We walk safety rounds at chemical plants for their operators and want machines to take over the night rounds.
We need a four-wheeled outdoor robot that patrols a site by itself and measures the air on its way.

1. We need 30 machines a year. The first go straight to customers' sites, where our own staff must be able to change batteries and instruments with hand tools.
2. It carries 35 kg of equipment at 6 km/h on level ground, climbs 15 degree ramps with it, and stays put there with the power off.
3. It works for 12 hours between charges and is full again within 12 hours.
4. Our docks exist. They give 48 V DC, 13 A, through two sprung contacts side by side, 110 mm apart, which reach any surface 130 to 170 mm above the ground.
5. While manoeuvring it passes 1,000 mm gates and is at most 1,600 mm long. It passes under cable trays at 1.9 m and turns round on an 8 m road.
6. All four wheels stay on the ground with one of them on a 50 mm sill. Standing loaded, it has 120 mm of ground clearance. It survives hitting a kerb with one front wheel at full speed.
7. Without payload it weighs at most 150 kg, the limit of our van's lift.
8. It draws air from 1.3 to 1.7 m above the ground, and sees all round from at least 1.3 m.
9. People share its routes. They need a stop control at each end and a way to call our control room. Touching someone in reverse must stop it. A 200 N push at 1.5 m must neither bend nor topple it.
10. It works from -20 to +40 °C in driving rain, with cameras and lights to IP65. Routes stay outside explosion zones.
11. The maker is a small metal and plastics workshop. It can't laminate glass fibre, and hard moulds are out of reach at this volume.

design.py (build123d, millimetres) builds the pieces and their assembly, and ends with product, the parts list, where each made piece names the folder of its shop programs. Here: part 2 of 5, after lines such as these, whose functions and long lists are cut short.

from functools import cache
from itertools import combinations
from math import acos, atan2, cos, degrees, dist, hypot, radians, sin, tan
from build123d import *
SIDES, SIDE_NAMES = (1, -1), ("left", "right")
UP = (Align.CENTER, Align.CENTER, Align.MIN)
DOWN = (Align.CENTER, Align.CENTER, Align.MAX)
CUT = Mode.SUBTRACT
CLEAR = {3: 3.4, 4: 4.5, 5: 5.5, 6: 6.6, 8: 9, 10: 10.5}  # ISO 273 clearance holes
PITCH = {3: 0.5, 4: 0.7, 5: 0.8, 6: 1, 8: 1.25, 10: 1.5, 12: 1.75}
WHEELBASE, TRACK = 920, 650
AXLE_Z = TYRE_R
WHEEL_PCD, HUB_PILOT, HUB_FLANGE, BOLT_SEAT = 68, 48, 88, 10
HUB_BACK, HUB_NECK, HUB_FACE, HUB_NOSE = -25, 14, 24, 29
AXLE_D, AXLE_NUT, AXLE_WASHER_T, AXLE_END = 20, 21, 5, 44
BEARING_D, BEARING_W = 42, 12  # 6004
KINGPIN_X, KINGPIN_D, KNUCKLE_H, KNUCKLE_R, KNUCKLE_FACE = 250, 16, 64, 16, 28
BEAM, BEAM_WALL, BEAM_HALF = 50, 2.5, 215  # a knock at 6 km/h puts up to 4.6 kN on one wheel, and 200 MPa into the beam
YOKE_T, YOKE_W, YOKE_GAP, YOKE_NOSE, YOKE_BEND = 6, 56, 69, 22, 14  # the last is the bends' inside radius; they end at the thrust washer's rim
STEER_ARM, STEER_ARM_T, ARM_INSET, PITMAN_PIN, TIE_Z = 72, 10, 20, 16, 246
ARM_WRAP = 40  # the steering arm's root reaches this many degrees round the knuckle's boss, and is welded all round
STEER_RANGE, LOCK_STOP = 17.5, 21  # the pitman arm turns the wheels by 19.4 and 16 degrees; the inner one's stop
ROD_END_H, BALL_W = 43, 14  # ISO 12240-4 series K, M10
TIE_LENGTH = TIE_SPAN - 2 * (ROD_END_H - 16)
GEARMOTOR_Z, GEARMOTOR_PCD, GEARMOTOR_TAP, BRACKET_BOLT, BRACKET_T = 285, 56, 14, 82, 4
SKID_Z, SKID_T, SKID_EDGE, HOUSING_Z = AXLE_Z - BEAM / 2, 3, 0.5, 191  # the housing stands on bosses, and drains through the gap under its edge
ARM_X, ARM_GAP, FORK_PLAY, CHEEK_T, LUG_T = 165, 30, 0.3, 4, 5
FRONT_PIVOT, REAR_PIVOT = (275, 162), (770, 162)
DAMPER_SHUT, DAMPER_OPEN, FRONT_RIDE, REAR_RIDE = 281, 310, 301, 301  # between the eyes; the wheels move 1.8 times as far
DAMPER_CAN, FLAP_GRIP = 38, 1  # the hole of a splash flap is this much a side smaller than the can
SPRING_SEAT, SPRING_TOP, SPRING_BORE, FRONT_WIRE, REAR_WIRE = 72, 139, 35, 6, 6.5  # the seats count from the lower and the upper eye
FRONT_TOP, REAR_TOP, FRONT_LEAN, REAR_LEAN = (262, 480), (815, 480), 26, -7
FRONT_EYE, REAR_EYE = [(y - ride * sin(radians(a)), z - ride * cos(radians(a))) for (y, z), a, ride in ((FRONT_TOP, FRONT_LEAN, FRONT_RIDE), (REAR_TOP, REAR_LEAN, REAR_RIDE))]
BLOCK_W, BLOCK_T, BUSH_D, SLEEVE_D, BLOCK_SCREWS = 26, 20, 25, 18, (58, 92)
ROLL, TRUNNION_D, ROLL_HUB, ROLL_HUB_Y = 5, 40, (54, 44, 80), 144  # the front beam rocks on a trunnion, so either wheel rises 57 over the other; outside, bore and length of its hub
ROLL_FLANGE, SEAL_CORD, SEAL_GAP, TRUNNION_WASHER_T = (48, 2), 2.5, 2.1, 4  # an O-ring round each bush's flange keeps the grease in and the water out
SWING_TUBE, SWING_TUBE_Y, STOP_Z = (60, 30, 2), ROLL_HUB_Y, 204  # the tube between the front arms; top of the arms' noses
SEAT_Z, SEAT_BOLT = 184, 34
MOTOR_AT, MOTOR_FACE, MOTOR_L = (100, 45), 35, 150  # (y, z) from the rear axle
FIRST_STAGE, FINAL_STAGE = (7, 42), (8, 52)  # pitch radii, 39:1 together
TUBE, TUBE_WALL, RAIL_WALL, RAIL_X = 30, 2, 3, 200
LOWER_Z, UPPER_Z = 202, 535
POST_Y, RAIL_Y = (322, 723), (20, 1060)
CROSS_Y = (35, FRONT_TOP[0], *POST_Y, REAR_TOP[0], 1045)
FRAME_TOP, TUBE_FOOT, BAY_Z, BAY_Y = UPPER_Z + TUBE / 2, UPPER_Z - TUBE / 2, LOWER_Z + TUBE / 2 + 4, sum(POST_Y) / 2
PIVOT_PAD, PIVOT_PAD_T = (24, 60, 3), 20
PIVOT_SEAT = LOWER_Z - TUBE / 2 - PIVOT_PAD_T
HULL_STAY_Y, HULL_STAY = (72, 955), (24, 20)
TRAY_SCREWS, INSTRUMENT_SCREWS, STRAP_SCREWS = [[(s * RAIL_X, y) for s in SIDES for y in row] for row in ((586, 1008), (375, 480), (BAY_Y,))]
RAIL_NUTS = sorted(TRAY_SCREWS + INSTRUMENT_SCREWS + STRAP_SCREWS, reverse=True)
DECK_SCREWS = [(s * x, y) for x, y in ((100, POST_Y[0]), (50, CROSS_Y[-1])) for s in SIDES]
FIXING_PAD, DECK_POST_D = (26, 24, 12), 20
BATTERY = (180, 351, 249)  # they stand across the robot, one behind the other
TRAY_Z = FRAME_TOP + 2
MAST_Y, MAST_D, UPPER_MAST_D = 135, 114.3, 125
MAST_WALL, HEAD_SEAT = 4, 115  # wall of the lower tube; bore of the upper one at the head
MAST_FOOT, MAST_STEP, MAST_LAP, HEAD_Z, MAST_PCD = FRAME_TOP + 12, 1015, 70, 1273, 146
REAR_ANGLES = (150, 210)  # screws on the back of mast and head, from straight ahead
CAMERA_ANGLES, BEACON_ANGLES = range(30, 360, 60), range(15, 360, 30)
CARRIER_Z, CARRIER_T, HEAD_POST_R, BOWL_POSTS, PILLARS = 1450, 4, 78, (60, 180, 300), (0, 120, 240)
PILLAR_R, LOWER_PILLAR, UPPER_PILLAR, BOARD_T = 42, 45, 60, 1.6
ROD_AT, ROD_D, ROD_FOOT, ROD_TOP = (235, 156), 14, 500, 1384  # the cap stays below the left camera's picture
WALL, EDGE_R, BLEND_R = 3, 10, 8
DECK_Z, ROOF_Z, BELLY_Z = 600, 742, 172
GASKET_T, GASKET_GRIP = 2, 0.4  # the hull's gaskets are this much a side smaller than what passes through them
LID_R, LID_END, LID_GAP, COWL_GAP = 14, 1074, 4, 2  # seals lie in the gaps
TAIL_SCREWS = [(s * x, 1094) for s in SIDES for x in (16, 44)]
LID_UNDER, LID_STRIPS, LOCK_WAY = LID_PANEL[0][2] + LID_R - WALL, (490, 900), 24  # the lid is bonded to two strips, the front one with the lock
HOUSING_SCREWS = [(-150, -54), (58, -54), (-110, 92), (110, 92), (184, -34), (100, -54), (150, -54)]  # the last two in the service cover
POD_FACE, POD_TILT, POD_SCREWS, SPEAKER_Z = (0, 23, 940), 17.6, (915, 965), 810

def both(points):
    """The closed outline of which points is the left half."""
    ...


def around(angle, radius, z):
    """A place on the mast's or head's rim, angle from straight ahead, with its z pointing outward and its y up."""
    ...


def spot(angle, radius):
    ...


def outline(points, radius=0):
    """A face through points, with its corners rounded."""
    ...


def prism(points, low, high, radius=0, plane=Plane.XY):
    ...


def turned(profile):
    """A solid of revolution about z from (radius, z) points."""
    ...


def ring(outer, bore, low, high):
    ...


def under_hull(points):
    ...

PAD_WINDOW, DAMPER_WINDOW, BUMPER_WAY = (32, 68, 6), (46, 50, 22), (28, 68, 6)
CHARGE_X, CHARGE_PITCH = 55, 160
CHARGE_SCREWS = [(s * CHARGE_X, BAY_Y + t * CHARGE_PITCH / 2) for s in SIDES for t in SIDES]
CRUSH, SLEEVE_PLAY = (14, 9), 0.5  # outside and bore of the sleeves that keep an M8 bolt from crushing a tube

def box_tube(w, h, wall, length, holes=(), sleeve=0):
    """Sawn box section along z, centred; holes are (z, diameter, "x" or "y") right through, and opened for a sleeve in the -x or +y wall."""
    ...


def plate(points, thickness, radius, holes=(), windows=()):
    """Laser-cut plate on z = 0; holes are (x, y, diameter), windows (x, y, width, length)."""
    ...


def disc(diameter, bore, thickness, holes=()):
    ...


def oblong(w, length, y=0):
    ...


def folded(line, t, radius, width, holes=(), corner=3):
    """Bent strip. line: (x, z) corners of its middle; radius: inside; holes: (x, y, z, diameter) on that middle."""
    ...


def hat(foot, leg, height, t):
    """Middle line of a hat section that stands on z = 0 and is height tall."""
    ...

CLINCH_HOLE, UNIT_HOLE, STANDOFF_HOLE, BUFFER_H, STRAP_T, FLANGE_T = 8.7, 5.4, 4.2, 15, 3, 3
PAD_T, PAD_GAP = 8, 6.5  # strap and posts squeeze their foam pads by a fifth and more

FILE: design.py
UNITS = {
    "Traction driver": ((-272, 495, BAY_Z), (90, 140, 50)),
    "Contactor": ((-272, 635, BAY_Z), (70, 60, 70)),
    "Charger": ((272, 560, BAY_Z), (90, 190, 65)),
    "Main switch": ((58, 660, TRAY_Z), (64, 70, 48)),
    "Fuse block": ((-18, 660, TRAY_Z), (64, 70, 40)),
    "Computer": ((152, 760, TRAY_Z), (110, 140, 60)),
    "Router": ((145, 935, TRAY_Z), (90, 140, 45)),
    "Sonar unit": ((46, 1000, TRAY_Z), (66, 32, 20)),
    "Gas analyser": ((-85, 424, TRAY_Z + BUFFER_H), (160, 140, 90)),
    "Sample pump": ((75, 440, TRAY_Z), (50, 70, 60)),
    "Sample filter": ((168, 440, TRAY_Z), (40, 70, 48)),
}
WEST, EAST, FORE, AFT, TOP, BELOW = (-1, 0, 0), (1, 0, 0), (0, -1, 0), (0, 1, 0), (0, 0, 1), (0, 0, -1)
SOCKET_SIZE = {"RJ45": (12, 7, 13), "USB-A": (12.5, 5, 9), "USB-C": (8.5, 2.8, 6), "SMA": (6.4, 6.4, 4), "Micro-Fit 2x1": (4, 7, 6), "pluggable 3.81 2": (8.6, 11.2, 6), "JST XH 2": (7.5, 5.8, 6), "JST XH 3": (10, 5.8, 6),
               "JST GH 4": (6.5, 4.2, 4), "JST PH 2": (6, 4.5, 4.5), "JST XH 6": (17.5, 5.8, 6), "M8 3": (8, 8, 7), "ferrule": (22, 7, 12), "fitting": (6, 6, 8)}
SOCKETS = {  # plug, mouth and way out, in the unit's coordinates
    "Traction driver": {"supply": ("ferrule", (0, 52, 50), TOP), "motor": ("ferrule", (18, -5, 50), TOP), "can": ("JST XH 3", (-25, -50, 50), TOP), "resistor": ("ferrule", (24, -70, 36), FORE)},
    "Contactor": {"in": ("ferrule", (12, 18, 70), TOP), "out": ("ferrule", (0, -18, 70), TOP), "coil": ("JST XH 2", (-24, 18, 70), TOP)},
    "Charger": {"dock": ("ferrule", (0, -95, 12), FORE), "out": ("ferrule", (0, 75, 65), TOP)},
    "Main switch": {"in": ("ferrule", (0, -35, 20), FORE), "out": ("ferrule", (8, 35, 20), AFT)},
    "Fuse block": {"in": ("ferrule", (14, 35, 20), AFT), "boards": ("ferrule", (-16, 35, 20), AFT), "traction": ("ferrule", (-15, -35, 20), FORE), "charge": ("ferrule", (15, -35, 20), FORE), "bond": ("ferrule", (-20, -22, 40), TOP)},
    "Battery": {"data": ("M8 3", (45, 0, BATTERY[2]), TOP)},
    "Computer": {"analyser": ("USB-A", (-38, -70, 46), FORE), "stereo": ("USB-A", (-12, -70, 30), FORE), "intercom": ("USB-A", (12, -70, 30), FORE), "head": ("RJ45", (36, -70, 30), FORE), "batteries": ("JST XH 6", (-38, -70, 18), FORE),
                 "can": ("JST XH 3", (-40, 0, 60), TOP), "supply": ("Micro-Fit 2x1", (-40, 58, 60), TOP), "lan": ("RJ45", (20, 40, 60), TOP), "sonar": ("USB-A", (-14, 56, 60), TOP)},
    "Sonar unit": {**{f"probe{k + 1}": ("JST PH 2", (-24 + 10 * k, 0, 20), TOP) for k in range(4)}, "data": ("USB-C", (23, 0, 20), TOP)},
    "Router": {**{f"aerial{k + 1}": ("SMA", (45, -38 + 16 * k, 30), EAST) for k in range(4)}, "gnss": ("SMA", (45, -58, 16), EAST), "supply": ("pluggable 3.81 2", (-45, 30, 30), WEST), "lan": ("RJ45", (27, -20, 45), TOP)},
    "Gas analyser": {"in": ("fitting", (80, -4, 78), EAST), "out": ("fitting", (40, 70, 50), AFT), "data": ("USB-C", (65, 70, 60), AFT), "supply": ("Micro-Fit 2x1", (10, 70, 25), AFT)},
    "Sample pump": {"in": ("fitting", (25, 15, 28), EAST), "out": ("fitting", (-10, -20, 60), TOP), "supply": ("JST XH 2", (-10, 22, 60), TOP)},
    "Sample filter": {"in": ("fitting", (0, -35, 28), FORE), "out": ("fitting", (-20, 15, 28), WEST)},
    "Video encoder": {**{f"camera{k + 1}": ("JST GH 4", (*spot(a, 22), 28), TOP) for k, a in enumerate(CAMERA_ANGLES)}, "camera7": ("JST GH 4", (0, -30, 28), TOP), "lan": ("RJ45", (0, 0, 0), BELOW)},
    "Camera": {"video": ("JST GH 4", (0, 11, 19), AFT)},
    "Stereo camera": {"video": ("USB-C", (-62, 26, 10), AFT)},
    "Intercom": {"data": ("USB-C", (0, 4, -12), BELOW), "button": ("JST PH 2", (-13, -32, -12), BELOW), "speaker": ("JST PH 2", (13, -32, -12), BELOW)},
}
BOARD_Z = FRAME_TOP + 10
BOARDS = {"Controller board": ((-152, 700), (100, 200)), "Fuse board": ((-152, 910), (100, 140))}  # centre and size
PLUG_COLUMN, EDGE_PLUG, BEACON_PLUG = 32, (43, 78), (0, 48)  # pin 1 of the connectors, in their board's coordinates
CONTROLLER_PLUGS = {"J2": -86, "J12": -70, "J3": -55, "J8": -40, "J9": -26, "J10": -12, "J7": 8, "J5": 24, "J6": 45, "J4": 66, "J1": 85}
FUSE_PLUGS = {"J2": -55, "J5": -35, "J1": -12, "J3": 22, "J4": 50}
LOOM_BAR_AT, LOOM_BAR_H, LOOM_BAR_SCREW = (-68, 810), 26, 196
ENCODER_Z, ENCODER_EAR = 1340, 48
RESISTOR_AT, RESISTOR, RESISTOR_EAR = (-226, 535), (42, 165, 14), 91  # under the battery plate's right wing, which takes its heat


def row_of(way):
    """The way along which a socket's pins stand."""
    return AFT if way[0] else EAST


def unit_feet(name):
    """The holes in the flanges at a unit's ends, in its own coordinates: four, or two on a diagonal in a small one."""
    w, length, _ = UNITS[name][1]
    x, y = (w / 2 + 7, length / 5) if w > length else (w / 5, length / 2 + 7)
    return [(s * x, t * y) for s in SIDES for t in SIDES if s == t or max(w, length) > 100]


def feet_at(*names):
    return [(UNITS[n][0][0] + x, UNITS[n][0][1] + y) for n in names for x, y in unit_feet(n)]


def board_holes(name):
    w, length = BOARDS[name][1]
    return [(s * (w / 2 - 5), t * (length / 2 - 5)) for s in SIDES for t in (-1, 0, 1)]


BAY_UNITS, TRAY_UNITS, INSTRUMENT_UNITS = ("Traction driver", "Contactor", "Charger"), ("Main switch", "Fuse block", "Computer", "Router", "Sonar unit"), ("Sample pump", "Sample filter")
BAY_FEET, TRAY_FEET, INSTRUMENT_FEET = feet_at(*BAY_UNITS), feet_at(*TRAY_UNITS), feet_at(*INSTRUMENT_UNITS)
BOARD_FEET = [(BOARDS[n][0][0] + x, BOARDS[n][0][1] + y) for n in BOARDS for x, y in board_holes(n)]
BAR_FEET = [(LOOM_BAR_AT[0], LOOM_BAR_AT[1] + s * LOOM_BAR_SCREW) for s in SIDES]
CHEEK_SCREWS = [(s * 198, BAY_Y + t * 60) for s in SIDES for t in SIDES]
RESISTOR_STUDS = [(RESISTOR_AT[0], RESISTOR_AT[1] + s * RESISTOR_EAR) for s in SIDES]
MAST_BOLTS = [spot(a, MAST_PCD / 2) for a in CAMERA_ANGLES]


# ---------------------------------------------------------------- frame: TIG welded, then hard anodised
RIVET_HOLE, RIVET_HEAD = 9, 12
RIVET_SEATS = [Pos(0, -TUBE / 2, y - sum(RAIL_Y) / 2) * Rot(90, 0, 0) for x, y in RAIL_NUTS if x > 0]


def frame_tube(length, holes=()):
    return box_tube(TUBE, TUBE, TUBE_WALL, length, holes)


def make_upper_rail():
    with BuildPart() as rail:
        add(box_tube(TUBE, TUBE, RAIL_WALL, RAIL_Y[1] - RAIL_Y[0]))
        with Locations(*RIVET_SEATS):
            CounterSinkHole(RIVET_HOLE / 2, RIVET_HEAD / 2, 2 * RAIL_WALL, counter_sink_angle=90)
    return rail.part


def make_lower_rail():
    return frame_tube(POST_Y[1] - POST_Y[0] + TUBE)


def make_post():
    return frame_tube(UPPER_Z - LOWER_Z - TUBE, [(0, 5, "x")])


def make_sill():
    return frame_tube(2 * ARM_X - TUBE, [(0, 5, "y")])


def make_cross_tube():
    return frame_tube(2 * RAIL_X - TUBE, [(0, 5, "y")])


def make_mast_plate():
    edge = [(50, RAIL_Y[0] + 6 - MAST_Y), (84, -50), (84, 50), (50, CROSS_Y[1] + 9 - MAST_Y)]
    return plate(both(edge), MAST_FOOT - FRAME_TOP, 8, [(0, 0, 96), *((x, y, 8) for x, y in MAST_BOLTS)])


def make_battery_plate():
    edge = [(190, 344), (190, 410), (322, 410), (322, 670), (190, 670), (190, 701)]
    holes = [(x, y, UNIT_HOLE) for x, y in BAY_FEET] + [(x, y, CLINCH_HOLE) for x, y in CHEEK_SCREWS] + [(x, y, 4) for x, y in RESISTOR_STUDS]
    return plate(both(edge), 4, 6, holes, [*((0, BAY_Y + s * 84, 294, 146) for s in SIDES), (*UNITS["Charger"][0][:2], 56, 130)])


def make_damper_lug():
    drop = UPPER_Z - TUBE / 2 - FRONT_TOP[1]
    return plate(both([(8, -16), (16, -8), (22, drop), (22, drop + 24), (TUBE / 2, drop + 24), (TUBE / 2, drop)]), LUG_T, TUBE_WALL, [(0, 0, CLEAR[10])])


def make_pivot_pad():
    return plate(oblong(*PIVOT_PAD[:2]), PIVOT_PAD_T, PIVOT_PAD[2], [(0, s * (BLOCK_SCREWS[1] - BLOCK_SCREWS[0]) / 2, 8) for s in SIDES])


def make_fixing_pad():
    return plate(oblong(*FIXING_PAD[:2]), FIXING_PAD[2], 2, [(0, 0, 6)])


def make_deck_post():
    return ring(DECK_POST_D, 0, 0, DECK_Z - WALL - FRAME_TOP) - tapped_hole(6, 16).moved(Pos(0, 0, DECK_Z - WALL - FRAME_TOP))


def stay_foot(y):
    """Where a hull stay meets the hull, with z pointing out; the stay lies flat, its x runs aft and its y up to the rail."""
    inside = under_hull([(RAIL_X, y)])[0] * Pos(0, 0, -WALL)
    return Plane((inside.position.Y - y, inside.position.Z - TUBE_FOOT, HULL_STAY[1] / 2), x_dir=(0, 0, 1), z_dir=(*heading(inside)[1:], 0)).location


def hull_stay(y):
    foot = stay_foot(y)
    fore, aft = [tuple((foot * Pos(0, s * HULL_STAY[0] / 2, 0)).position)[:2] for s in SIDES]
    with BuildPart() as stay:
        add(plate([fore, aft, (aft[0], 0), (fore[0], 0)], HULL_STAY[1], 2))
        add(foot * tapped_hole(6, 16), mode=CUT)
    return stay.part


def make_front_hull_stay():
    return hull_stay(HULL_STAY_Y[0])


def make_rear_hull_stay():
    return hull_stay(HULL_STAY_Y[1])


def tapped_hole(d, depth):
    """A blind tapped hole down from z = 0, drilled three pitches deeper."""
    core, floor = (d - PITCH[d]) / 2, -depth - 3 * PITCH[d]
    return turned([(0, 0), (d / 2, 0), (d / 2, -depth), (core, -depth), (core, floor), (0, floor - core / tan(radians(59)))])


# ---------------------------------------------------------------- suspension
def make_pivot_block():
    """Lies flat: x runs from the pivot toward the frame, y is up."""
    seat = PIVOT_SEAT - FRONT_PIVOT[1]
    with BuildPart() as block:
        with BuildSketch() as side:
            Circle(20)
            with Locations((58, seat - BLOCK_T / 2)):
                RectangleRounded(116, BLOCK_T, 3)
            fillet(side.vertices().filter_by(lambda v: 5 < v.X < 20), 12)
            Circle(BUSH_D / 2, mode=CUT)
        extrude(amount=BLOCK_W / 2, both=True)
        chamfer(block.edges().filter_by(GeomType.CIRCLE).filter_by(lambda e: e.radius == BUSH_D / 2), 0.5)
        with Locations(*[(x, 0, 0) for x in BLOCK_SCREWS]):
            Cylinder(CLEAR[8] / 2, 40, rotation=(90, 0, 0), mode=CUT)
    return block.part


def chamfered_ring(outer, bore, length, edge=0.4):
    r, half = outer / 2, length / 2
    return [(bore / 2, -half), (r - edge, -half), (r, edge - half), (r, half - edge), (r - edge, half), (bore / 2, half)]


SLEEVE_PROFILE, EYE_W = chamfered_ring(SLEEVE_D, 10.2, ARM_GAP - FORK_PLAY, 0.8), ARM_GAP - 2 * FORK_PLAY  # a pivot bolt at 35 N m puts 145 MPa on the sleeve's ends
SPACER_PROFILE = chamfered_ring(26, AXLE_D + 0.25, AXLE_NUT - HUB_BACK - 2 * BEARING_W)


def make_pivot_sleeve():
    return turned(SLEEVE_PROFILE)


def make_bearing_spacer():
    return turned(SPACER_PROFILE)


def cheek(points, radii, holes, windows=()):
    with BuildPart() as side:
        with BuildSketch() as face:
            add(outline(points))
            for corner, radius in zip(points, radii):
                fillet(face.vertices().sort_by_distance((*corner, 0))[0], radius)
            with Locations(*holes):
                Circle(CLEAR[10] / 2, mode=CUT)
            for centre, length, width, slant in windows:
                with Locations(centre):
                    SlotOverall(length, width, rotation=slant, mode=CUT)
        extrude(amount=CHEEK_T)
    return side.part


SWING_TOP = AXLE_Z - ROLL_HUB[0] / 2
SADDLE_T, SADDLE_Y, ROLL_STOP = 4, 25, (40, 24, 8)
ROLL_STOP_Z = STOP_Z + (ARM_X + ARM_GAP / 2 + CHEEK_T) * tan(radians(ROLL))
ROLL_HUB_PROFILE, NIPPLE_AT = chamfered_ring(*ROLL_HUB), around(0, ROLL_HUB[0] / 2, 0)


def make_front_cheek():
    """Notched over the swing tube; its nose reaches under the beam's roll stop."""
    (py, pz), (ey, ez), nose = FRONT_PIVOT, FRONT_EYE, BEAM / 2 + 6
    fore, aft, low = SWING_TUBE_Y - SWING_TUBE[0] / 2 - 0.1, SWING_TUBE_Y + SWING_TUBE[0] / 2 + 0.1, SWING_TOP - SWING_TUBE[1] + 2
    points = [(nose, STOP_Z - 14), (fore, low), (fore, SWING_TOP), (aft, SWING_TOP), (aft, low), (py + 17, pz - 20), (py + 17, pz + 12), (ey + 8, ez + 19), (nose + 26, STOP_Z), (nose, STOP_Z)]
    return cheek(points, (4, 1, 1, 1, 1, 15, 15, 20, 20, 2), (FRONT_PIVOT, FRONT_EYE), [((214, 174), 54, 20, -14)])


def make_rear_cheek():
    (py, pz), (ey, ez) = REAR_PIVOT, REAR_EYE
    points = [(py - 17, pz - 17), (WHEELBASE, pz - 14), (WHEELBASE + 52, SEAT_Z - 22), (WHEELBASE + 52, SEAT_Z - 5), (ey + 21, SEAT_Z - 5), (ey + 12, ez + 22), (py - 17, pz + 13)]
    return cheek(points, (15, 30, 4, 3, 5, 14, 15), (REAR_PIVOT, REAR_EYE))


def make_swing_tube():
    return box_tube(*SWING_TUBE, 2 * (ARM_X + ARM_GAP / 2 + CHEEK_T))


def make_saddle():
    """Stands on the swing tube and wraps the roll hub."""
    r = ROLL_HUB[0] / 2
    with BuildPart() as saddle:
        with BuildSketch():
            add(outline(both([(75, 0), (75, 4), (42, r), (18, 2 * r + 8)]), 2))
            with Locations((0, r)):
                Circle(r + 0.15, mode=CUT)
            Rectangle(24, 12, mode=CUT)
        extrude(amount=SADDLE_T / 2, both=True)
    return saddle.part


def make_roll_hub():
    with BuildPart() as hub:
        add(turned(ROLL_HUB_PROFILE))
        chamfer(hub.edges().filter_by(GeomType.CIRCLE).filter_by(lambda e: e.radius < ROLL_HUB[1] / 2 + 0.1), 0.5)
        with Locations(NIPPLE_AT):
            Cylinder(3, 8, align=DOWN, mode=CUT)  # M6, into the grease chamber between the bushes
    return hub.part


def make_hub_nipple():
    """DIN 71412 A, M6"""
    with BuildPart() as nipple:
        add([hexagon(7, 3), turned([(0, -5.5), (3, -5.5), (3, 3), (2.45, 4.4), (2.45, 5.8), (3.25, 6.8), (3.25, 7.9), (1.6, 10.5), (0, 10.5)])])
    return nipple.part


def make_trunnion_washer():
    return disc(ROLL_HUB[0], 12.5, TRUNNION_WASHER_T)


def make_roll_stop():
    return plate(oblong(*ROLL_STOP[:2]), ROLL_STOP[2], 2)


def flanged_bush(bore, outside, length, flange, t, mouth=0.4):
    """The outside has its oversize; the bore is as it stands once pressed in."""
    inner, outer = bore / 2 + 0.02, outside / 2 + 0.025
    return turned([(inner, t - length), (outside / 2 - 0.4, t - length), (outer, t + 0.8 - length), (outer, 0), (flange / 2, 0), (flange / 2, t), (inner + mouth, t), (inner, t - mouth)])


def make_axle_seat():
    return plate(oblong(ARM_GAP, 96), 12, 1, [(0, s * SEAT_BOLT, 10) for s in SIDES])


def splash_flap(oval, shift):
    """Stretched over a damper's can and bonded under the hull all round its window; the hole is oval by the can's slant."""
    with BuildPart() as flap:
        with BuildSketch(), Locations((0, shift)):
            Circle(DAMPER_WINDOW[1] / 2 + 9)
            SlotCenterToCenter(oval, DAMPER_CAN - 2 * FLAP_GRIP, rotation=90, mode=CUT)
        extrude(amount=GASKET_T)
    return flap.part


def make_splash_flap():
    return splash_flap(5, 0.5)


def make_rear_splash_flap():
    return splash_flap(0.5, 0.15)


def spring_length(ride):
    return ride - SPRING_SEAT - SPRING_TOP


def make_coil_spring():
    return ring(SPRING_BORE + 2 * FRONT_WIRE, SPRING_BORE, 0, spring_length(FRONT_RIDE))


def make_rear_spring():
    return ring(SPRING_BORE + 2 * REAR_WIRE, SPRING_BORE, 0, spring_length(REAR_RIDE))


PISTON, ADJUSTER_H = (185, 195), 14


def damper_eye():
    with BuildPart() as eye:
        Cylinder(14, 22, rotation=(0, 90, 0))
        Cylinder(11, EYE_W, rotation=(0, 90, 0))
    return eye.part


def make_damper_rod():
    with BuildPart() as rod:
        add(turned([(0, 11), (8, 11), (8, SPRING_SEAT - 11), (14, SPRING_SEAT - 9), (14, SPRING_SEAT - 4), (6, SPRING_SEAT - 4), (6, PISTON[0]), (14, PISTON[0]), (14, PISTON[1]), (0, PISTON[1])]))
        add(damper_eye())
        Cylinder(SLEEVE_D / 2 + 0.05, 40, rotation=(0, 90, 0), mode=CUT)
    return rod.part


def make_spring_seat():
    """Slips in from the side under the pressed spring, then drops over the rod's collar; its spigot centres the spring."""
    spigot = SPRING_BORE / 2 - 0.3
    with BuildPart() as seat:
        add(turned([(6.05, -4), (14.1, -4), (14.1, -7), (18, -7), (24, -3), (24, 0), (spigot, 0), (spigot, 5), (spigot - 1, 6), (6.05, 6)]))
        Box(12.1, 30, 20, align=(Align.CENTER, Align.MIN, Align.CENTER), mode=CUT)
    return seat.part


def make_spring_collar():
    """The spring's upper seat, screwed onto the can with a hook spanner."""
    with BuildPart() as collar:
        add(ring(48, DAMPER_CAN, 0, ADJUSTER_H))
        chamfer(collar.edges().group_by(Axis.Z)[-1].sort_by(SortBy.RADIUS)[-1], 1)
        with PolarLocations(24, 6, 30):
            Box(4, 5, ADJUSTER_H, align=UP, mode=CUT)
    return collar.part


def make_damper_body():
    """Hangs from its eye."""
    seat, low, high = -SPRING_TOP, PISTON[0] - DAMPER_OPEN, PISTON[1] - DAMPER_SHUT
    with BuildPart() as can:
        add(turned([(6.05, seat - 18), (16, seat - 18), (17, seat), (DAMPER_CAN / 2, seat), (DAMPER_CAN / 2, -28), (9, -20), (9, -11), (0, -11), (0, high), (14.05, high), (14.05, low), (6.05, low)]))
        add(damper_eye())
        Cylinder(SLEEVE_D / 2 + 0.05, 40, rotation=(0, 90, 0), mode=CUT)
    return can.part


# ---------------------------------------------------------------- front axle and steering
YOKE_LEG, YOKE_HALF = KINGPIN_X - BEAM_HALF - YOKE_T / 2, (YOKE_GAP + YOKE_T) / 2
YOKE = dict(line=[(YOKE_NOSE, YOKE_HALF), (-YOKE_LEG, YOKE_HALF), (-YOKE_LEG, -YOKE_HALF), (YOKE_NOSE, -YOKE_HALF)], t=YOKE_T, radius=YOKE_BEND, width=YOKE_W, corner=24)
YOKE_Z = AXLE_Z + KNUCKLE_H / 2 + 3 - YOKE_GAP / 2  # bush flange and thrust washer lie under the upper leg
BEAM_TOP = AXLE_Z + BEAM / 2
GEARMOTOR_SCREWS = [spot(a, GEARMOTOR_PCD / 2) for a in range(45, 360, 90)]
BRACKET_H = GEARMOTOR_Z - BEAM_TOP
BRACKET_TOP = BRACKET_H - BRACKET_T / 2
MOTOR_BRACKET = dict(line=hat(BRACKET_BOLT + 14, 58, BRACKET_H, BRACKET_T), t=BRACKET_T, radius=8, width=60,  # 85 MPa when the gearmotor's clutch slips
                     holes=[(0, 0, BRACKET_TOP, 38), *((x, y, BRACKET_TOP, CLEAR[6]) for x, y in GEARMOTOR_SCREWS), *((s * BRACKET_BOLT, 0, BRACKET_T / 2, CLEAR[8]) for s in SIDES)])
PITMAN_Z, PITMAN_T, PITMAN_HUB, PITMAN_BORE, PITMAN_KEY = TIE_Z + BALL_W / 2, 8, 28, 20, (6, 12.8)  # DIN 6885 keyway
STUB_ROOT, STUB_SPIGOT, JOURNAL_R = KINGPIN_X + KNUCKLE_FACE - TRACK / 2, 14, (AXLE_D - 0.014) / 2  # g6: the standing inner rings slide on, and the nut clamps them


def thread_end(d, start, end):
    """Relief, thread and tip of a turned stud, as (radius, z) points."""
    root = d / 2 - 0.75 * PITCH[d]
    return [(root, start), (root, start + 3), (d / 2, start + 3), (d / 2, end - 1.3), (d / 2 - 1.3, end), (0, end)]


KINGPIN_GRIP, PIN_R = YOKE_GAP + 2 * YOKE_T, KINGPIN_D / 2 - 0.02
KINGPIN_PROFILE = [(0, -10), (12, -10), (12, 0), (PIN_R, 0), (PIN_R, KINGPIN_GRIP - 0.5), (PIN_R - 0.5, KINGPIN_GRIP), *thread_end(12, KINGPIN_GRIP, KINGPIN_GRIP + 20)]
STUB_PROFILE = [(0, STUB_ROOT - 8), (STUB_SPIGOT / 2 - 0.55, STUB_ROOT - 8), (STUB_SPIGOT / 2 - 0.05, STUB_ROOT - 7.5), (STUB_SPIGOT / 2 - 0.05, STUB_ROOT), (13, STUB_ROOT), (13, HUB_BACK),
                (JOURNAL_R, HUB_BACK), (JOURNAL_R, AXLE_NUT - 1), (AXLE_D / 2 - 0.5, AXLE_NUT - 0.5), *thread_end(12, AXLE_NUT - 0.5, AXLE_END)]
TIE_HALF = [(6, TIE_LENGTH / 2 - 30), *thread_end(10, TIE_LENGTH / 2 - 30, TIE_LENGTH / 2)]
TIE_PROFILE = [*((r, -z) for r, z in reversed(TIE_HALF)), *TIE_HALF]
TRUNNION_R, TRUNNION_BORE = TRUNNION_D / 2 - 0.03, (22, 190)  # e7; diameter and depth
TRUNNION_COLLAR, TRUNNION_END = [ROLL_HUB_Y - s * (ROLL_HUB[2] / 2 + SEAL_GAP) for s in SIDES]
COLLAR_R, COLLAR_BACK, COLLAR_FILLETS = ROLL_HUB[0] / 2, TRUNNION_COLLAR - 4, (5, 1.5)  # toward the beam and toward the journal
TRUNNION_PROFILE = [(0, -BEAM / 2), (TRUNNION_R - 2, -BEAM / 2), (TRUNNION_R, 2 - BEAM / 2), (TRUNNION_R, COLLAR_BACK), (COLLAR_R, COLLAR_BACK), (COLLAR_R, TRUNNION_COLLAR),
                    (TRUNNION_R, TRUNNION_COLLAR), (TRUNNION_R, TRUNNION_END - 1), (TRUNNION_R - 1, TRUNNION_END), *thread_end(12, TRUNNION_END, TRUNNION_END + 21)]


def make_axle_beam():
    with BuildPart() as beam:
        add(box_tube(BEAM, BEAM, BEAM_WALL, 2 * BEAM_HALF, [(s * BRACKET_BOLT, CLEAR[8], "x") for s in SIDES], CRUSH[0]))
        Cylinder(TRUNNION_D / 2, 2 * BEAM, rotation=(90, 0, 0), mode=CUT)
    return beam.part


def make_trunnion():
    """Welded into both walls of the beam; 4.6 kN against one wheel bend it with 265 MPa. Journal and collar are hard chromed"""
    r, floor = TRUNNION_BORE[0] / 2, TRUNNION_BORE[1] - BEAM / 2
    with BuildPart() as pin:
        add(turned(TRUNNION_PROFILE))
        for z, radius in zip((COLLAR_BACK, TRUNNION_COLLAR), COLLAR_FILLETS):
            fillet(pin.edges().filter_by(GeomType.CIRCLE).filter_by_position(Axis.Z, z - 0.1, z + 0.1).sort_by(SortBy.RADIUS)[0], radius)
        add(turned([(0, -BEAM / 2), (r, -BEAM / 2), (r, floor - r * tan(radians(20))), (0, floor)]), mode=CUT)
    return pin.part


def make_beam_sleeve():
    return ring(*CRUSH, 0, BEAM - BEAM_WALL)


def make_yoke():
    with BuildPart() as yoke:
        add(folded(**YOKE))
        Cylinder(KINGPIN_D / 2, 100, mode=CUT)
    return yoke.part


def make_knuckle():
    with BuildPart() as knuckle:
        with BuildSketch() as plan:
            Circle(KNUCKLE_R)
            Rectangle(KNUCKLE_FACE, 2 * KNUCKLE_R, align=(Align.MIN, Align.CENTER))
            fillet(plan.vertices().group_by(Axis.X)[-1], 1)
            Circle(KINGPIN_D / 2 + 1, mode=CUT)
        extrude(amount=KNUCKLE_H / 2, both=True)
        chamfer(knuckle.edges().filter_by(GeomType.CIRCLE).filter_by(lambda e: e.radius == KINGPIN_D / 2 + 1), 0.5)
        with Locations(Pos(KNUCKLE_FACE, 0, 0) * Rot(0, 90, 0)):
            add(turned([(0, 0), (STUB_SPIGOT / 2, 0), (STUB_SPIGOT / 2, -9), (0, -9 - STUB_SPIGOT / 2 / tan(radians(59)))]), mode=CUT)
    return knuckle.part


def make_stub_axle():
    return turned(STUB_PROFILE)


def make_steering_arm():
    """Its heel meets the edge of the yoke at LOCK_STOP, and takes a knock that has slipped the gearmotor's clutch."""
    heel = [tuple(Vector(x, YOKE_W / 2).rotate(Axis.Z, -LOCK_STOP))[:2] for x in (-YOKE_LEG - 5, -YOKE_LEG + 9)]
    with BuildPart() as arm:
        with BuildSketch() as plan:
            add(outline([spot(180 + ARM_WRAP, KNUCKLE_R), (0, KNUCKLE_R), (24, KNUCKLE_R), (13 - ARM_INSET, STEER_ARM + 6), (-9 - ARM_INSET, STEER_ARM - 6), *heel]))
            fillet(plan.vertices().sort_by_distance((*heel[1], 0))[0], STEER_ARM_T / 2)
            Circle(KNUCKLE_R, mode=CUT)
            with Locations((-ARM_INSET, STEER_ARM)):
                Circle(15)
                Circle(5.1, mode=CUT)
        extrude(amount=STEER_ARM_T / 2, both=True)
    return arm.part


def make_kingpin():
    with BuildPart() as pin:
        add(turned(KINGPIN_PROFILE))
        with Locations((0, 0, -5)):  # a bar through the head holds the pin against its nut
            Cylinder(2.5, 30, rotation=(90, 0, 0), mode=CUT)
    return pin.part


def make_tie_rod():
    return turned(TIE_PROFILE)


def make_pitman_arm():
    with BuildPart() as arm:
        add(prism(both([(20, -21), (22, 30), (PITMAN_PIN + 16, STEER_ARM + 13)]), 0, PITMAN_T, 13))
        Cylinder(18, PITMAN_HUB, align=UP)
        with BuildSketch():
            Circle(PITMAN_BORE / 2)
            Rectangle(PITMAN_KEY[1], PITMAN_KEY[0], align=(Align.MIN, Align.CENTER))
            with Locations(*[(s * PITMAN_PIN, STEER_ARM) for s in SIDES]):
                Circle(5.1)
        extrude(amount=PITMAN_HUB, mode=CUT)
    return arm.part


def make_motor_bracket():
    return folded(**MOTOR_BRACKET)


def skid_blank():
    edge = [(18, -35), (32, -62), (160, -62), (172, -43), (192, -41), (202, 17), (133, 17), (133, 101), (45, 101), (30, 84)]
    return plate(both(edge), SKID_T, 4, [*((x, y, CLEAR[4]) for x, y in HOUSING_SCREWS), *((s * BRACKET_BOLT, 0, CLEAR[8]) for s in SIDES)])


def make_skid_plate():
    with BuildPart() as skid:
        add(skid_blank())
        chamfer([edge for face in skid.faces().filter_by(Axis.Z) for edge in face.outer_wire().edges()], SKID_EDGE)
    return skid.part


def make_steering_gearmotor():
    """Worm and spur gearbox with its motor. A knock slips the worm wheel on its shaft; the absolute angle sensor sits on top of that shaft and still reads true"""
    with BuildPart() as case:
        add(prism(oblong(80, 80, 10), 0, 44, 10))
        Cylinder(16, 54, align=UP)
        with Locations(Pos(-38, 24, 31) * Rot(0, -90, 0)):
            add(turned([(0, 0), (29, 0), (29, 104), (24, 110), (0, 110)]))
        add(turned([(0, 0), (12.55, 0), (12.55, 14), (24, 14), (24, 34), (0, 34)]), mode=CUT)
        with Locations(*GEARMOTOR_SCREWS):
            Cylinder(3, GEARMOTOR_TAP, align=UP, mode=CUT)
    return case.part


def key(width, length):
    """DIN 6885 A; its length along z, its height along x."""
    with BuildPart() as bar:
        with BuildSketch(Plane.YZ):
            SlotOverall(length, width, rotation=90)
        extrude(amount=width / 2, both=True)
    return bar.part


STEER_KEY_AT, HUB_KEY_AT = Pos(9.5, 0, PITMAN_Z + PITMAN_HUB / 2 - GEARMOTOR_Z), Pos(9.5, 0, -3)


def make_steering_shaft():
    end, shoulder = PITMAN_Z - GEARMOTOR_Z + 0.5, PITMAN_Z + PITMAN_HUB - GEARMOTOR_Z
    with BuildPart() as shaft:
        add(turned([(4, end), (9.5, end), (9.99, end + 0.5), (9.99, shoulder), (12.5, shoulder), (12.5, 14.1), (23, 14.1), (23, 33.9), (0, 33.9), (0, end + 16), (4, end + 16)]))
        add(STEER_KEY_AT * key(6, 25), mode=CUT)
    return shaft.part


def make_rod_end():
    """Female rod end M10: bore along z, shank along x."""
    with BuildPart() as eye:
        Cylinder(13, 10.5)
        with Locations(Rot(0, 90, 0)):
            add(turned([(0, 10), (5, 10), (5, 17), (6.8, 21), (6.8, ROD_END_H), (0, ROD_END_H)]))
        with Locations(Pos(ROD_END_H, 0, 0) * Rot(0, -90, 0)):
            add(hexagon(17, 6.5))
            Cylinder(5, 20, align=UP, mode=CUT)
        Sphere(9.56, mode=CUT)
    return eye.part


def make_rod_end_ball():
    with BuildPart() as ball:
        Sphere(9.52)
        Box(20, 20, BALL_W, mode=Mode.INTERSECT)
        Cylinder(5, BALL_W, mode=CUT)
    return ball.part


# ---------------------------------------------------------------- hubs and rear drive
HUB_KEY = (6, 12.8)  # DIN 6885 keyway

def hub_outside(barrel):
    r, flange, pilot = barrel / 2, HUB_FLANGE / 2, HUB_PILOT / 2
    return [(r - 1, HUB_BACK), (r, HUB_BACK + 1), (r, HUB_NECK), (flange, HUB_NECK), (flange, HUB_FACE), (pilot, HUB_FACE), (pilot, HUB_NOSE - 0.5), (pilot - 0.5, HUB_NOSE)]


SEAT_R = BEARING_D / 2 - 0.01  # N7
FRONT_HUB = hub_outside(52), [(SEAT_R + 0.5, HUB_BACK), (SEAT_R, HUB_BACK + 0.5), (SEAT_R, HUB_BACK + BEARING_W), (18, HUB_BACK + BEARING_W), (18, AXLE_NUT - BEARING_W), (SEAT_R, AXLE_NUT - BEARING_W), (SEAT_R, HUB_NOSE - 0.5), (SEAT_R + 0.5, HUB_NOSE)]
REAR_HUB = hub_outside(34), [(AXLE_D / 2 + 0.5, HUB_BACK), (AXLE_D / 2, HUB_BACK + 0.5), (AXLE_D / 2, AXLE_NUT), (18, AXLE_NUT), (18, HUB_NOSE)]
WHEEL_BOLTS = [spot(a, WHEEL_PCD / 2) for a in range(45, 360, 90)]
HUB_HOLE_D, HUB_HOLES = 14, [spot(a, WHEEL_PCD / 2) for a in range(0, 360, 90)]  # lightening holes between the bolts


def hub_blank(outside, bore):
    with BuildPart() as hub:
        add(turned(outside + bore[::-1]))
        with Locations(*[(*p, HUB_FACE) for p in WHEEL_BOLTS]):
            Cylinder(5, HUB_FACE - HUB_NECK, align=DOWN, mode=CUT)
        with Locations(*[(*p, HUB_FACE) for p in HUB_HOLES]):
            Cylinder(HUB_HOLE_D / 2, HUB_FACE - HUB_NECK, align=DOWN, mode=CUT)
    return hub.part


def make_axle_washer():
    return disc(26, 13, AXLE_WASHER_T)


def make_front_hub():
    return hub_blank(*FRONT_HUB)


def make_rear_hub():
    with BuildPart() as hub:
        add(hub_blank(*REAR_HUB))
        Box(HUB_KEY[1], HUB_KEY[0], 60, align=(Align.MIN, Align.CENTER, Align.CENTER), mode=CUT)
    return hub.part


GEAR_SPAN = hypot(*MOTOR_AT)
LAYSHAFT_AT = tuple(v * (sum(FINAL_STAGE) + 0.3) / GEAR_SPAN for v in MOTOR_AT)
ALONG_X, ALONG_Y, FLIP = Rot(0, 90, 0), Rot(-90, 0, 0), Rot(180, 0, 0)


def gear_case(grow, half):
    with BuildPart() as case:
        with BuildSketch(Plane.YZ):
            for centre, radius in (((0, 0), 54), (LAYSHAFT_AT, 46), (MOTOR_AT, 45)):
                with Locations(centre):
                    Circle(radius + grow)
        extrude(amount=half, both=True)
    return case.part


def make_transaxle_case():
    tube = [(42, 34), (38, 55), (21, 85), (21, 250), (28, 254), (28, 288), (0, 288)]
    with BuildPart() as case:
        add(gear_case(6, MOTOR_FACE))
        add(gear_case(12, 6))
        add(ALONG_X * turned([*((r, -z) for r, z in reversed(tube)), *tube]))
        with Locations(*[(s * ARM_X, 0, SEAT_Z - AXLE_Z) for s in SIDES]):
            Box(36, 92, 14, align=UP)
            with Locations(*[(0, s * SEAT_BOLT) for s in SIDES]):
                Cylinder(CLEAR[10] / 2, 14, align=UP, mode=CUT)
        add(gear_case(0, 28), mode=CUT)
        Cylinder(12.55, 600, rotation=(0, 90, 0), mode=CUT)
        with Locations((0, *LAYSHAFT_AT), (20, *MOTOR_AT)):
            Cylinder(6.05, 66, rotation=(0, 90, 0), mode=CUT)
    return case.part


def make_half_shaft():
    with BuildPart() as shaft:
        inner, r = 4 - TRACK / 2, AXLE_D / 2 - 0.01
        add(turned([(0, inner), (19, inner), (19, inner + 14), (12.5, inner + 14), (12.5, HUB_BACK), (r, HUB_BACK), (r, AXLE_NUT - 1), (r - 0.5, AXLE_NUT - 0.5), *thread_end(12, AXLE_NUT - 0.5, AXLE_END)]))
        add(HUB_KEY_AT * key(6, 32), mode=CUT)
    return shaft.part


def make_differential():
    return turned([(12.55, -27.9), (26, -27.9), (26, -24), (FINAL_STAGE[1], -24), (FINAL_STAGE[1], -4), (24, -4), (24, 19), (17, 20), (17, 27.9), (12.55, 27.9), (12.55, 18.1), (19.1, 18.1), (19.1, -18.1), (12.55, -18.1)])


def make_layshaft():
    return turned([(0, -32.9), (6, -32.9), (6, -27), (FINAL_STAGE[0], -27), (FINAL_STAGE[0], 20.5), (FIRST_STAGE[1], 20.5), (FIRST_STAGE[1], 27.5), (6, 27.5), (6, 32.9), (0, 32.9)])


def make_traction_stator():
    with BuildPart() as stator:
        add(turned([(6.05, 0), (50, 0), (50, MOTOR_L - 3), (47, MOTOR_L), (6.05, MOTOR_L), (6.05, MOTOR_L - 10), (44, MOTOR_L - 10), (44, 105), (34, 105), (34, 25), (44, 25), (44, 10), (6.05, 10)]))
        with Locations((-56, 0, 40)):  # terminal box
            Box(20, 36, 40)
    return stator.part


def make_traction_rotor():
    return turned([(0, -15), (FIRST_STAGE[0], -15), (FIRST_STAGE[0], -7.2), (6, -7.2), (6, 10.1), (10, 10.1), (10, 18), (28, 18), (33, 25), (33, 105), (16, 112), (16, 134), (10, 134), (10, MOTOR_L - 10.1), (6, MOTOR_L - 10.1), (6, MOTOR_L + 44), (0, MOTOR_L + 44)])


def make_brake_body():
    with BuildPart() as brake:
        add(turned([(32, 0), (43.5, 0), (43.5, 36), (8, 36), (8, 6.4), (32, 6.4)]))
        add(prism(oblong(12, 42, 59), 16, 20, 4))  # hand release, for towing
    return brake.part


def make_motor_encoder():
    return turned([(7, 0), (26, 0), (25, 14), (0, 14), (0, 10), (7, 10)])


# ---------------------------------------------------------------- mast, head and rod
MAST_L, UPPER_MAST_L, UPPER_MAST_BORE, HEAD_SEAT_L = MAST_STEP + MAST_LAP - MAST_FOOT, HEAD_Z - MAST_STEP, 110, 38
MAST_SEAT, MAST_SPIGOT, MAST_FLANGE_T = 113, 112.8, 8  # both ends of the pipe are turned, and masked for coating
MAST_EDGE, LEAD_IN = 0.5, 15  # edge break; slope of the cones that lead the collar's O-ring onto spigot and pipe (ISO 3601-2)
LEAD_IN_L = (MAST_D - MAST_SPIGOT) / 2 / tan(radians(LEAD_IN))
MAST_TIP, MAST_MOUTH = 2 * MAST_SPIGOT - MAST_D, MAST_D + MAST_SEAT - MAST_SPIGOT  # the cones are alike, and the upper tube's mouth covers the one at the step
MAST_FLANGE_BORE = MAST_SPIGOT + 0.4
FOOT_SPIGOT_L = MAST_FLANGE_T - (MAST_FLANGE_BORE - MAST_SPIGOT) / 2 / tan(radians(LEAD_IN))  # a third cone centres the flange, and leaves no notch at the weld
MAST_WELD = 2  # chamfer for the seam under the flange, which is dressed flush
RECESS_D, RECESS_DEPTH, MAST_LAND = 118, 100, 3  # the upper tube is turned thin behind both seats, as far in as the bar reaches
MAST_RECESSES = [(UPPER_MAST_L - RECESS_DEPTH, UPPER_MAST_L - HEAD_SEAT_L), (MAST_LAP + MAST_LAND, RECESS_DEPTH)]
LAP_SCREWS = [(a, MAST_STEP + z) for a in REAR_ANGLES for z in (15, MAST_LAP - 15)]
BOWL_SCREWS = [(a, HEAD_Z - 18) for a in REAR_ANGLES]
MAST_TAPS = LAP_SCREWS + [(0, z) for z in POD_SCREWS]
PORT_D = 22
MAST_PORTS = [(180, 583, PORT_D), (0, 940, PORT_D)]  # cable ways: angle, height, diameter
CAMERA_R, CAMERA_FEET = 73, [(10, 0), (-10, 0)]
CAMERA_SEATS = [Rot(0, 0, a) * Pos(0, -CAMERA_R, CARRIER_T) for a in CAMERA_ANGLES] + [Pos(0, -CAMERA_R, 0) * Rot(0, 180, 0)]
ROD_L, ROD_BORE, ROD_THREAD = ROD_TOP - 20 - ROD_FOOT, 9, 16
SOCKET_TOP, SOCKET, SOCKET_GUIDE, SOCKET_DEPTH, SOCKET_PORT = 542, (40, 30, 64), 28, 56, 51  # depths from the socket's top


def make_lower_mast():
    with BuildPart() as mast:
        r, spigot, step = MAST_D / 2, MAST_SPIGOT / 2, MAST_L - MAST_LAP
        add(turned([(r - MAST_WALL, 0), (spigot, 0), (spigot, FOOT_SPIGOT_L), (r, FOOT_SPIGOT_L + LEAD_IN_L), (r, step),
                    (spigot, step + LEAD_IN_L), (spigot, MAST_L - LEAD_IN_L), (MAST_TIP / 2, MAST_L), (r - MAST_WALL, MAST_L)]))
        chamfer(mast.edges().filter_by(GeomType.CIRCLE).group_by(Axis.Z)[0].sort_by(SortBy.RADIUS)[-1], MAST_WELD)
        for angle, z, d in [*((a, z, 5) for a, z in MAST_TAPS), *MAST_PORTS]:
            with Locations(around(angle, MAST_D / 2, z - MAST_FOOT)):
                Cylinder(d / 2, 20, mode=CUT)
    return mast.part


def make_upper_mast():
    with BuildPart() as mast:
        add(ring(UPPER_MAST_D, UPPER_MAST_BORE, 0, UPPER_MAST_L))
        chamfer(mast.edges().filter_by(GeomType.CIRCLE).group_by(SortBy.RADIUS)[-1], MAST_EDGE)
        add(turned([(0, 0), (MAST_MOUTH / 2, 0), (MAST_SEAT / 2, LEAD_IN_L), (MAST_SEAT / 2, MAST_LAP), (0, MAST_LAP)]), mode=CUT)  # its shoulder stands on the lower tube
        add(ring(HEAD_SEAT, 0, UPPER_MAST_L - HEAD_SEAT_L, UPPER_MAST_L), mode=CUT)
        add([ring(RECESS_D, 0, *span) for span in MAST_RECESSES], mode=CUT)
        chamfer(mast.edges().filter_by(GeomType.CIRCLE).group_by(Axis.Z)[-1].sort_by(SortBy.RADIUS)[0], 1)
        with Locations(*[around(a, UPPER_MAST_D / 2, z - MAST_STEP) for a, z in LAP_SCREWS + BOWL_SCREWS]):
            Cylinder(CLEAR[5] / 2, 20, mode=CUT)
    return mast.part


def make_mast_bush():
    r, grip = PORT_D / 2, MAST_WALL + 1.3
    return turned([(r - 1.5, -grip - 2.7), (r - 0.6, -grip - 2.7), (r + 0.4, -grip), (r, -grip), (r, 0), (r + 1.5, 0), (r + 1.5, 1.5), (r - 0.5, 1.5), (r - 1.5, 0)])


def make_mast_flange():
    return disc(MAST_PCD + 26, MAST_FLANGE_BORE, MAST_FLANGE_T, [(x, y, CLEAR[8]) for x, y in MAST_BOLTS])


def make_camera_carrier():
    cameras = [(*tuple((seat * Pos(p)).position)[:2], CLEAR[3]) for seat in CAMERA_SEATS for p in CAMERA_FEET]
    return disc(184, 64, CARRIER_T, [*cameras, *((*spot(a, HEAD_POST_R), CLEAR[4]) for a in BOWL_POSTS), *((*spot(a, PILLAR_R), CLEAR[4]) for a in PILLARS)])


def make_ground_plate():
    return disc(98, 12.5, 2, [(*spot(a, PILLAR_R), CLEAR[4]) for a in PILLARS])


BEACON_BOARD = (202, 50)  # outside and bore


def make_beacon_board():
    return disc(*BEACON_BOARD, BOARD_T, [(*spot(a, PILLAR_R), 4.3) for a in PILLARS])


def make_camera_window():
    return ring(32, 0, 0, 2)


def make_stereo_window():
    return plate(oblong(55, 33), 2, 7)


def make_intake_rod():
    return ring(ROD_D, ROD_BORE, 0, ROD_L)  # M14 x 1 at its foot


def make_rod_socket():
    """The rod unscrews from outside; the plain bore above its thread takes the bending"""
    guide, core, tip = ROD_D / 2 + 0.125, ROD_D / 2 - 0.5, tan(radians(31))
    with BuildPart() as block:
        Box(*SOCKET, align=DOWN)
        add(turned([(0, 0), (guide, 0), (guide, -SOCKET_GUIDE), (ROD_D / 2, -SOCKET_GUIDE), (ROD_D / 2, -SOCKET_GUIDE - ROD_THREAD), (core, -SOCKET_GUIDE - ROD_THREAD), (core, -SOCKET_DEPTH), (0, -SOCKET_DEPTH - core * tip)]), mode=CUT)
        with Locations(Pos(-SOCKET[0] / 2, 0, -SOCKET_PORT) * Rot(0, -90, 0)):  # M10 x 1 for the hose fitting
            add(turned([(0, 0), (5, 0), (5, -10), (4.5, -10), (4.5, -17), (0, -17)]), mode=CUT)
    return block.part


# ---------------------------------------------------------------- trays, stays and boards
CHEEK_X, STRAP_W, STRAP_DROP = BATTERY[1] / 2 + 1.5, 40, FRAME_TOP - BAY_Z - BATTERY[2] - PAD_GAP
BATTERY_CHEEK = dict(line=[(210, 1), (CHEEK_X, 1), (CHEEK_X, 36), (CHEEK_X + 7, 50)], t=2, radius=2, width=160, holes=[(x, y - BAY_Y, 1, CLEAR[6]) for x, y in CHEEK_SCREWS[:2]])
TRAY_X = RAIL_X + TUBE / 2 - 1
BATTERY_STRAP = dict(line=hat(TRAY_X, 178, STRAP_T - STRAP_DROP, STRAP_T), t=STRAP_T, radius=4, width=STRAP_W, holes=[(x, 0, STRAP_T / 2, CLEAR[6]) for x, _ in STRAP_SCREWS])
LOOM_BAR = dict(line=hat(LOOM_BAR_SCREW + 8, LOOM_BAR_SCREW - 16, LOOM_BAR_H, 2), t=2, radius=2, width=14, holes=[(s * LOOM_BAR_SCREW, 0, 1, CLEAR[4]) for s in SIDES])
# The stays' x runs aft and their y across the robot.
STAY_T, TAIL_WEB = 3, 1122
STAY_FOOT, STAY_TOP = DECK_Z + STAY_T / 2, ROOF_Z - WALL - STAY_T / 2
TAIL_STAY = dict(line=[(CROSS_Y[-1] - 14, STAY_FOOT), (TAIL_WEB, STAY_FOOT), (TAIL_WEB, STAY_TOP), (LID_END + 8, STAY_TOP)], t=STAY_T, radius=4, width=150,
                 holes=[*((y, x, STAY_FOOT, CLEAR[6]) for x, y in DECK_SCREWS[2:]), *((y, x, STAY_TOP, CLINCH_HOLE) for x, y in TAIL_SCREWS)])
TRAY_WINDOWS = [(-5, 871, 96, 80), (-28, 993, 40, 34), *((*UNITS[n][0][:2], UNITS[n][1][0] - 24, UNITS[n][1][1] - 20) for n in ("Computer", "Router"))]  # for the cables, and for air; the tray is closed under the boards
INSULATOR_T, CHARGE_T, CONTACT_SEAT = 8, 5, BELLY_Z + WALL + 1 + 4.7  # a nut holds each screw to its plate, and two the ring terminal: no plastic lies in a contact


def make_battery_strap():
    """Hangs between the rails and presses on both batteries where they meet."""
    return folded(**BATTERY_STRAP)


def make_battery_pad():
    return plate(oblong(26, STRAP_W), PAD_T, 2)


def make_battery_cheek():
    return folded(**BATTERY_CHEEK)


def make_loom_bar():
    return folded(**LOOM_BAR)


def make_tail_stay():
    return folded(**TAIL_STAY)


def make_equipment_tray():
    sizes = ((CLEAR[6], TRAY_SCREWS), (UNIT_HOLE, TRAY_FEET), (CLEAR[4], BAR_FEET), (STANDOFF_HOLE, BOARD_FEET))
    return plate(both([(170, 596), (170, 574), (TRAY_X, 574), (TRAY_X, 1020)]), TRAY_Z - FRAME_TOP, 8, [(x, y, d) for d, points in sizes for x, y in points], TRAY_WINDOWS)


def make_instrument_tray():
    """Lifts out under the open lid with its instruments on; keeper, strap and front battery follow, and the rear one slides into its place."""
    sizes = ((CLEAR[6], INSTRUMENT_SCREWS), (UNIT_HOLE, INSTRUMENT_FEET), (CLEAR[4], feet_at("Gas analyser")))
    return plate(both([(TRAY_X, 358), (TRAY_X, BAY_Y - STRAP_W / 2 - 4)]), TRAY_Z - FRAME_TOP, 8, [(x, y, d) for d, points in sizes for x, y in points], [(*UNITS["Gas analyser"][0][:2], 130, 70)])


def make_insulator():
    return plate(oblong(174, 220, BAY_Y), INSULATOR_T, 12, [(x, y, 11) for x, y in CHARGE_SCREWS], [(0, BAY_Y, 46, 190)])


def make_charging_plate():
    with BuildPart() as contact:
        add(plate(oblong(44, 200), CHARGE_T, 10))
        with Locations(*[(0, s * CHARGE_PITCH / 2, CHARGE_T) for s in SIDES]):
            CounterSinkHole(CLEAR[5] / 2, 5.6, counter_sink_angle=90)  # ISO 10642
    return contact.part


def make_controller_board():
    return plate(oblong(*BOARDS["Controller board"][1]), BOARD_T, 0, [(x, y, 3.2) for x, y in board_holes("Controller board")])


def make_fuse_board():
    return plate(oblong(*BOARDS["Fuse board"][1]), BOARD_T, 0, [(x, y, 3.2) for x, y in board_holes("Fuse board")])


# ---------------------------------------------------------------- the lid's hinge, gas springs and lock; points are (y, z)
LID_PIVOT, LID_OPEN, NECK_R, NECK_W = (1105, 721), 60, 70, 24
RIB_X, RIB_T, EAR_X = 63, 6, 65  # outer face of a rib, inner face of an ear
LID_STOP = tuple(Vector(LID_PIVOT) + Vector(-NECK_W / 2 - 4, -44).rotate(Axis.Z, -LID_OPEN))[:2]  # the rib's spoke meets a shoulder screw
STRUT_ENDS, STRUT_L, STRUT_STROKE, BALL_RISE = ((1015, 703), (859, 740)), 245, 90, 9  # the pair lifts with 9 N m when shut, as the lid weighs, and 17 when open
CAM_L, CAM_GRIP = 25, 20.2
LOCK_HEAD, LOCK_SEAT, LOCK_TOP, LOCK_RING, LOCK_RING_Z = LOCK_WAY - 0.2, 0.8, 6, (10.5, 1.5), -17  # the head squeezes a gasket of 1, and stands 3 above the lid
KEEPER_H = LID_UNDER - CAM_GRIP - FRAME_TOP - STRAP_T
KEEPER = dict(line=both([(TRAY_X, STAY_T / 2), (188, STAY_T / 2), (36, KEEPER_H + STAY_T / 2)])[::-1], t=STAY_T, radius=4, width=STRAP_W, holes=[(x, 0, STAY_T / 2, CLEAR[6]) for x, _ in STRAP_SCREWS])


def make_hinge_ear():
    low, high, back = STAY_FOOT + STAY_T / 2, STAY_TOP - STAY_T / 2, TAIL_WEB - STAY_T / 2
    edge = [(1036, low), (back - 6, low), (back, low + 6), (back, high - 6), (back - 6, high), (1070, high), (1003, 713), (1003, 692)]
    return plate(edge, STAY_T, 3, [(*p, 6.4) for p in (LID_PIVOT, LID_STOP, STRUT_ENDS[0])], [(1074, 656, 52, 66)])


def make_lid_rib():
    """A swan neck, which swings out through the cowl's opening, and an arm under the lid."""
    (y, z), low, high, tip = LID_PIVOT, ROOF_Z + LID_GAP - 2, LID_UNDER - STAY_T, LID_STRIPS[0] - 24
    with BuildPart() as rib:
        with BuildSketch():
            with Locations(LID_PIVOT):
                Circle(NECK_R + NECK_W / 2)
                Circle(NECK_R - NECK_W / 2, mode=CUT)
            add(outline([(y, low), (y - 100, low), (y - 100, z - 100), (y, z - 100)]), mode=Mode.INTERSECT)
            with Locations((y, z - NECK_R / 2)):
                SlotCenterToCenter(NECK_R, NECK_W, rotation=90)
            add(outline([(y - NECK_R + 6, low), (972, low), (950, high), (tip, high), (tip, high - 12), (880, high - 29), (y - NECK_R + 6, z - 9)], 3))
            with Locations(LID_PIVOT):
                Circle(4.05, mode=CUT)
            with Locations(STRUT_ENDS[1]):
                Circle(3, mode=CUT)
        extrude(amount=RIB_T)
    return rib.part


def make_lid_strip():
    with BuildPart() as strip:
        add(plate(oblong(170, 56), STAY_T, 8))
        with BuildSketch():  # the cam lock's hole
            Circle(9.6)
            Rectangle(16.2, 20, mode=Mode.INTERSECT)
        extrude(amount=STAY_T, mode=CUT)
    return strip.part


def make_keeper():
    """An arch from rail to rail, whose legs only pull; the lock's bevelled cam turns in under its crown."""
    return folded(**KEEPER)


def make_lock_barrel():
    with BuildPart() as barrel:
        add(ring(19, 13.1, -20, LOCK_SEAT))
        Box(20, 16, 40, mode=Mode.INTERSECT)
        add(ring(LOCK_HEAD, 13.1, LOCK_SEAT, LOCK_TOP))
        chamfer(barrel.edges().group_by(Axis.Z)[-1].sort_by(SortBy.RADIUS)[-1], 0.5)
    return barrel.part


def make_lock_cap():
    """Stretched over the lock's head; it keeps rain and ice out of the keyway"""
    grip, rim = LOCK_HEAD / 2 - 0.3, LOCK_HEAD / 2 + 3
    return turned([(grip, WALL), (rim, WALL), (rim - 1, LOCK_TOP), (grip, LOCK_TOP + 1.2), (0, LOCK_TOP + 1.5), (0, LOCK_TOP + 0.2), (grip, LOCK_TOP + 0.2)])


def make_lock_plug():
    with BuildPart() as plug:
        add(prism([(-8, -9), (CAM_L, -9), (CAM_L, 9), (-8, 9)], -CAM_GRIP - 3, -CAM_GRIP, 4))
        add(prism(both([(10, -CAM_GRIP - 3), (3, -CAM_GRIP)]), -10, CAM_L, plane=Plane.YZ), mode=Mode.INTERSECT)  # lead-in
        add([ring(13, 0, -CAM_GRIP - 3, LOCK_TOP), Pos(0, 0, -CAM_GRIP - 6.5) * hexagon(8, 3.5)])
        Box(2.3, 7.8, 28, mode=CUT)  # the keyway is blind, and ends above the O-ring
        add(ring(14, LOCK_RING[0], LOCK_RING_Z - 1, LOCK_RING_Z + 1), mode=CUT)
    return plug.part


def make_ball_stud():
    with BuildPart() as stud:
        add([hexagon(8, 3), turned([(0, -12), (3, -12), (3, 0), (2.2, 0), (2.2, BALL_RISE), (0, BALL_RISE)])])
        with Locations((0, 0, BALL_RISE)):
            Sphere(4)
    return stud.part


def gas_spring_end(profile):
    """A ball socket, open toward -x, on a rod or tube along z."""
    with BuildPart() as end:
        add([ALONG_X * turned([(0, -2.4), (6.5, -2.4), (6.5, 4.6), (5.5, 5.6), (0, 5.6)]), turned([(0, 5), (4, 5), (4, 16), *profile])])
        Sphere(4.05, mode=CUT)
    return end.part


def make_gas_spring_rod():
    return gas_spring_end([(3, 16), (3, 131), (0, 131)])


def make_gas_spring_tube():
    return gas_spring_end([(5.5, 16), (7.5, 18), (7.5, 135), (6.5, 136), (3.05, 136), (3.05, 22), (0, 22)])


# ---------------------------------------------------------------- bought electrics
def socket_pockets(name):
    pockets = []
    for plug, mouth, way in SOCKETS[name].values():
        w, h, depth = SOCKET_SIZE[plug]
        pocket = ring(w, 0, -depth, 0) if w == h else prism(oblong(w, h), -depth, 0)
        pockets.append(Plane(mouth, x_dir=row_of(way), z_dir=way) * pocket)
    return pockets


def cased_unit(name, fins=0):
    w, length, h = UNITS[name][1]
    with BuildPart() as case:
        add(prism(oblong(w, length), 0, h, 4))
        chamfer(case.edges().group_by(Axis.Z)[-1], 1.5)
        if fins:
            with Locations(*[(w / 2, 0, 14 + 7 * k) for k in range(fins)]):
                Box(10, length, 4, mode=CUT)
        add(plate(oblong(w + 26, length) if w > length else oblong(w, length + 26), FLANGE_T, 4, [(x, y, CLEAR[4]) for x, y in unit_feet(name)]))
        add(socket_pockets(name), mode=CUT)
    return case.part
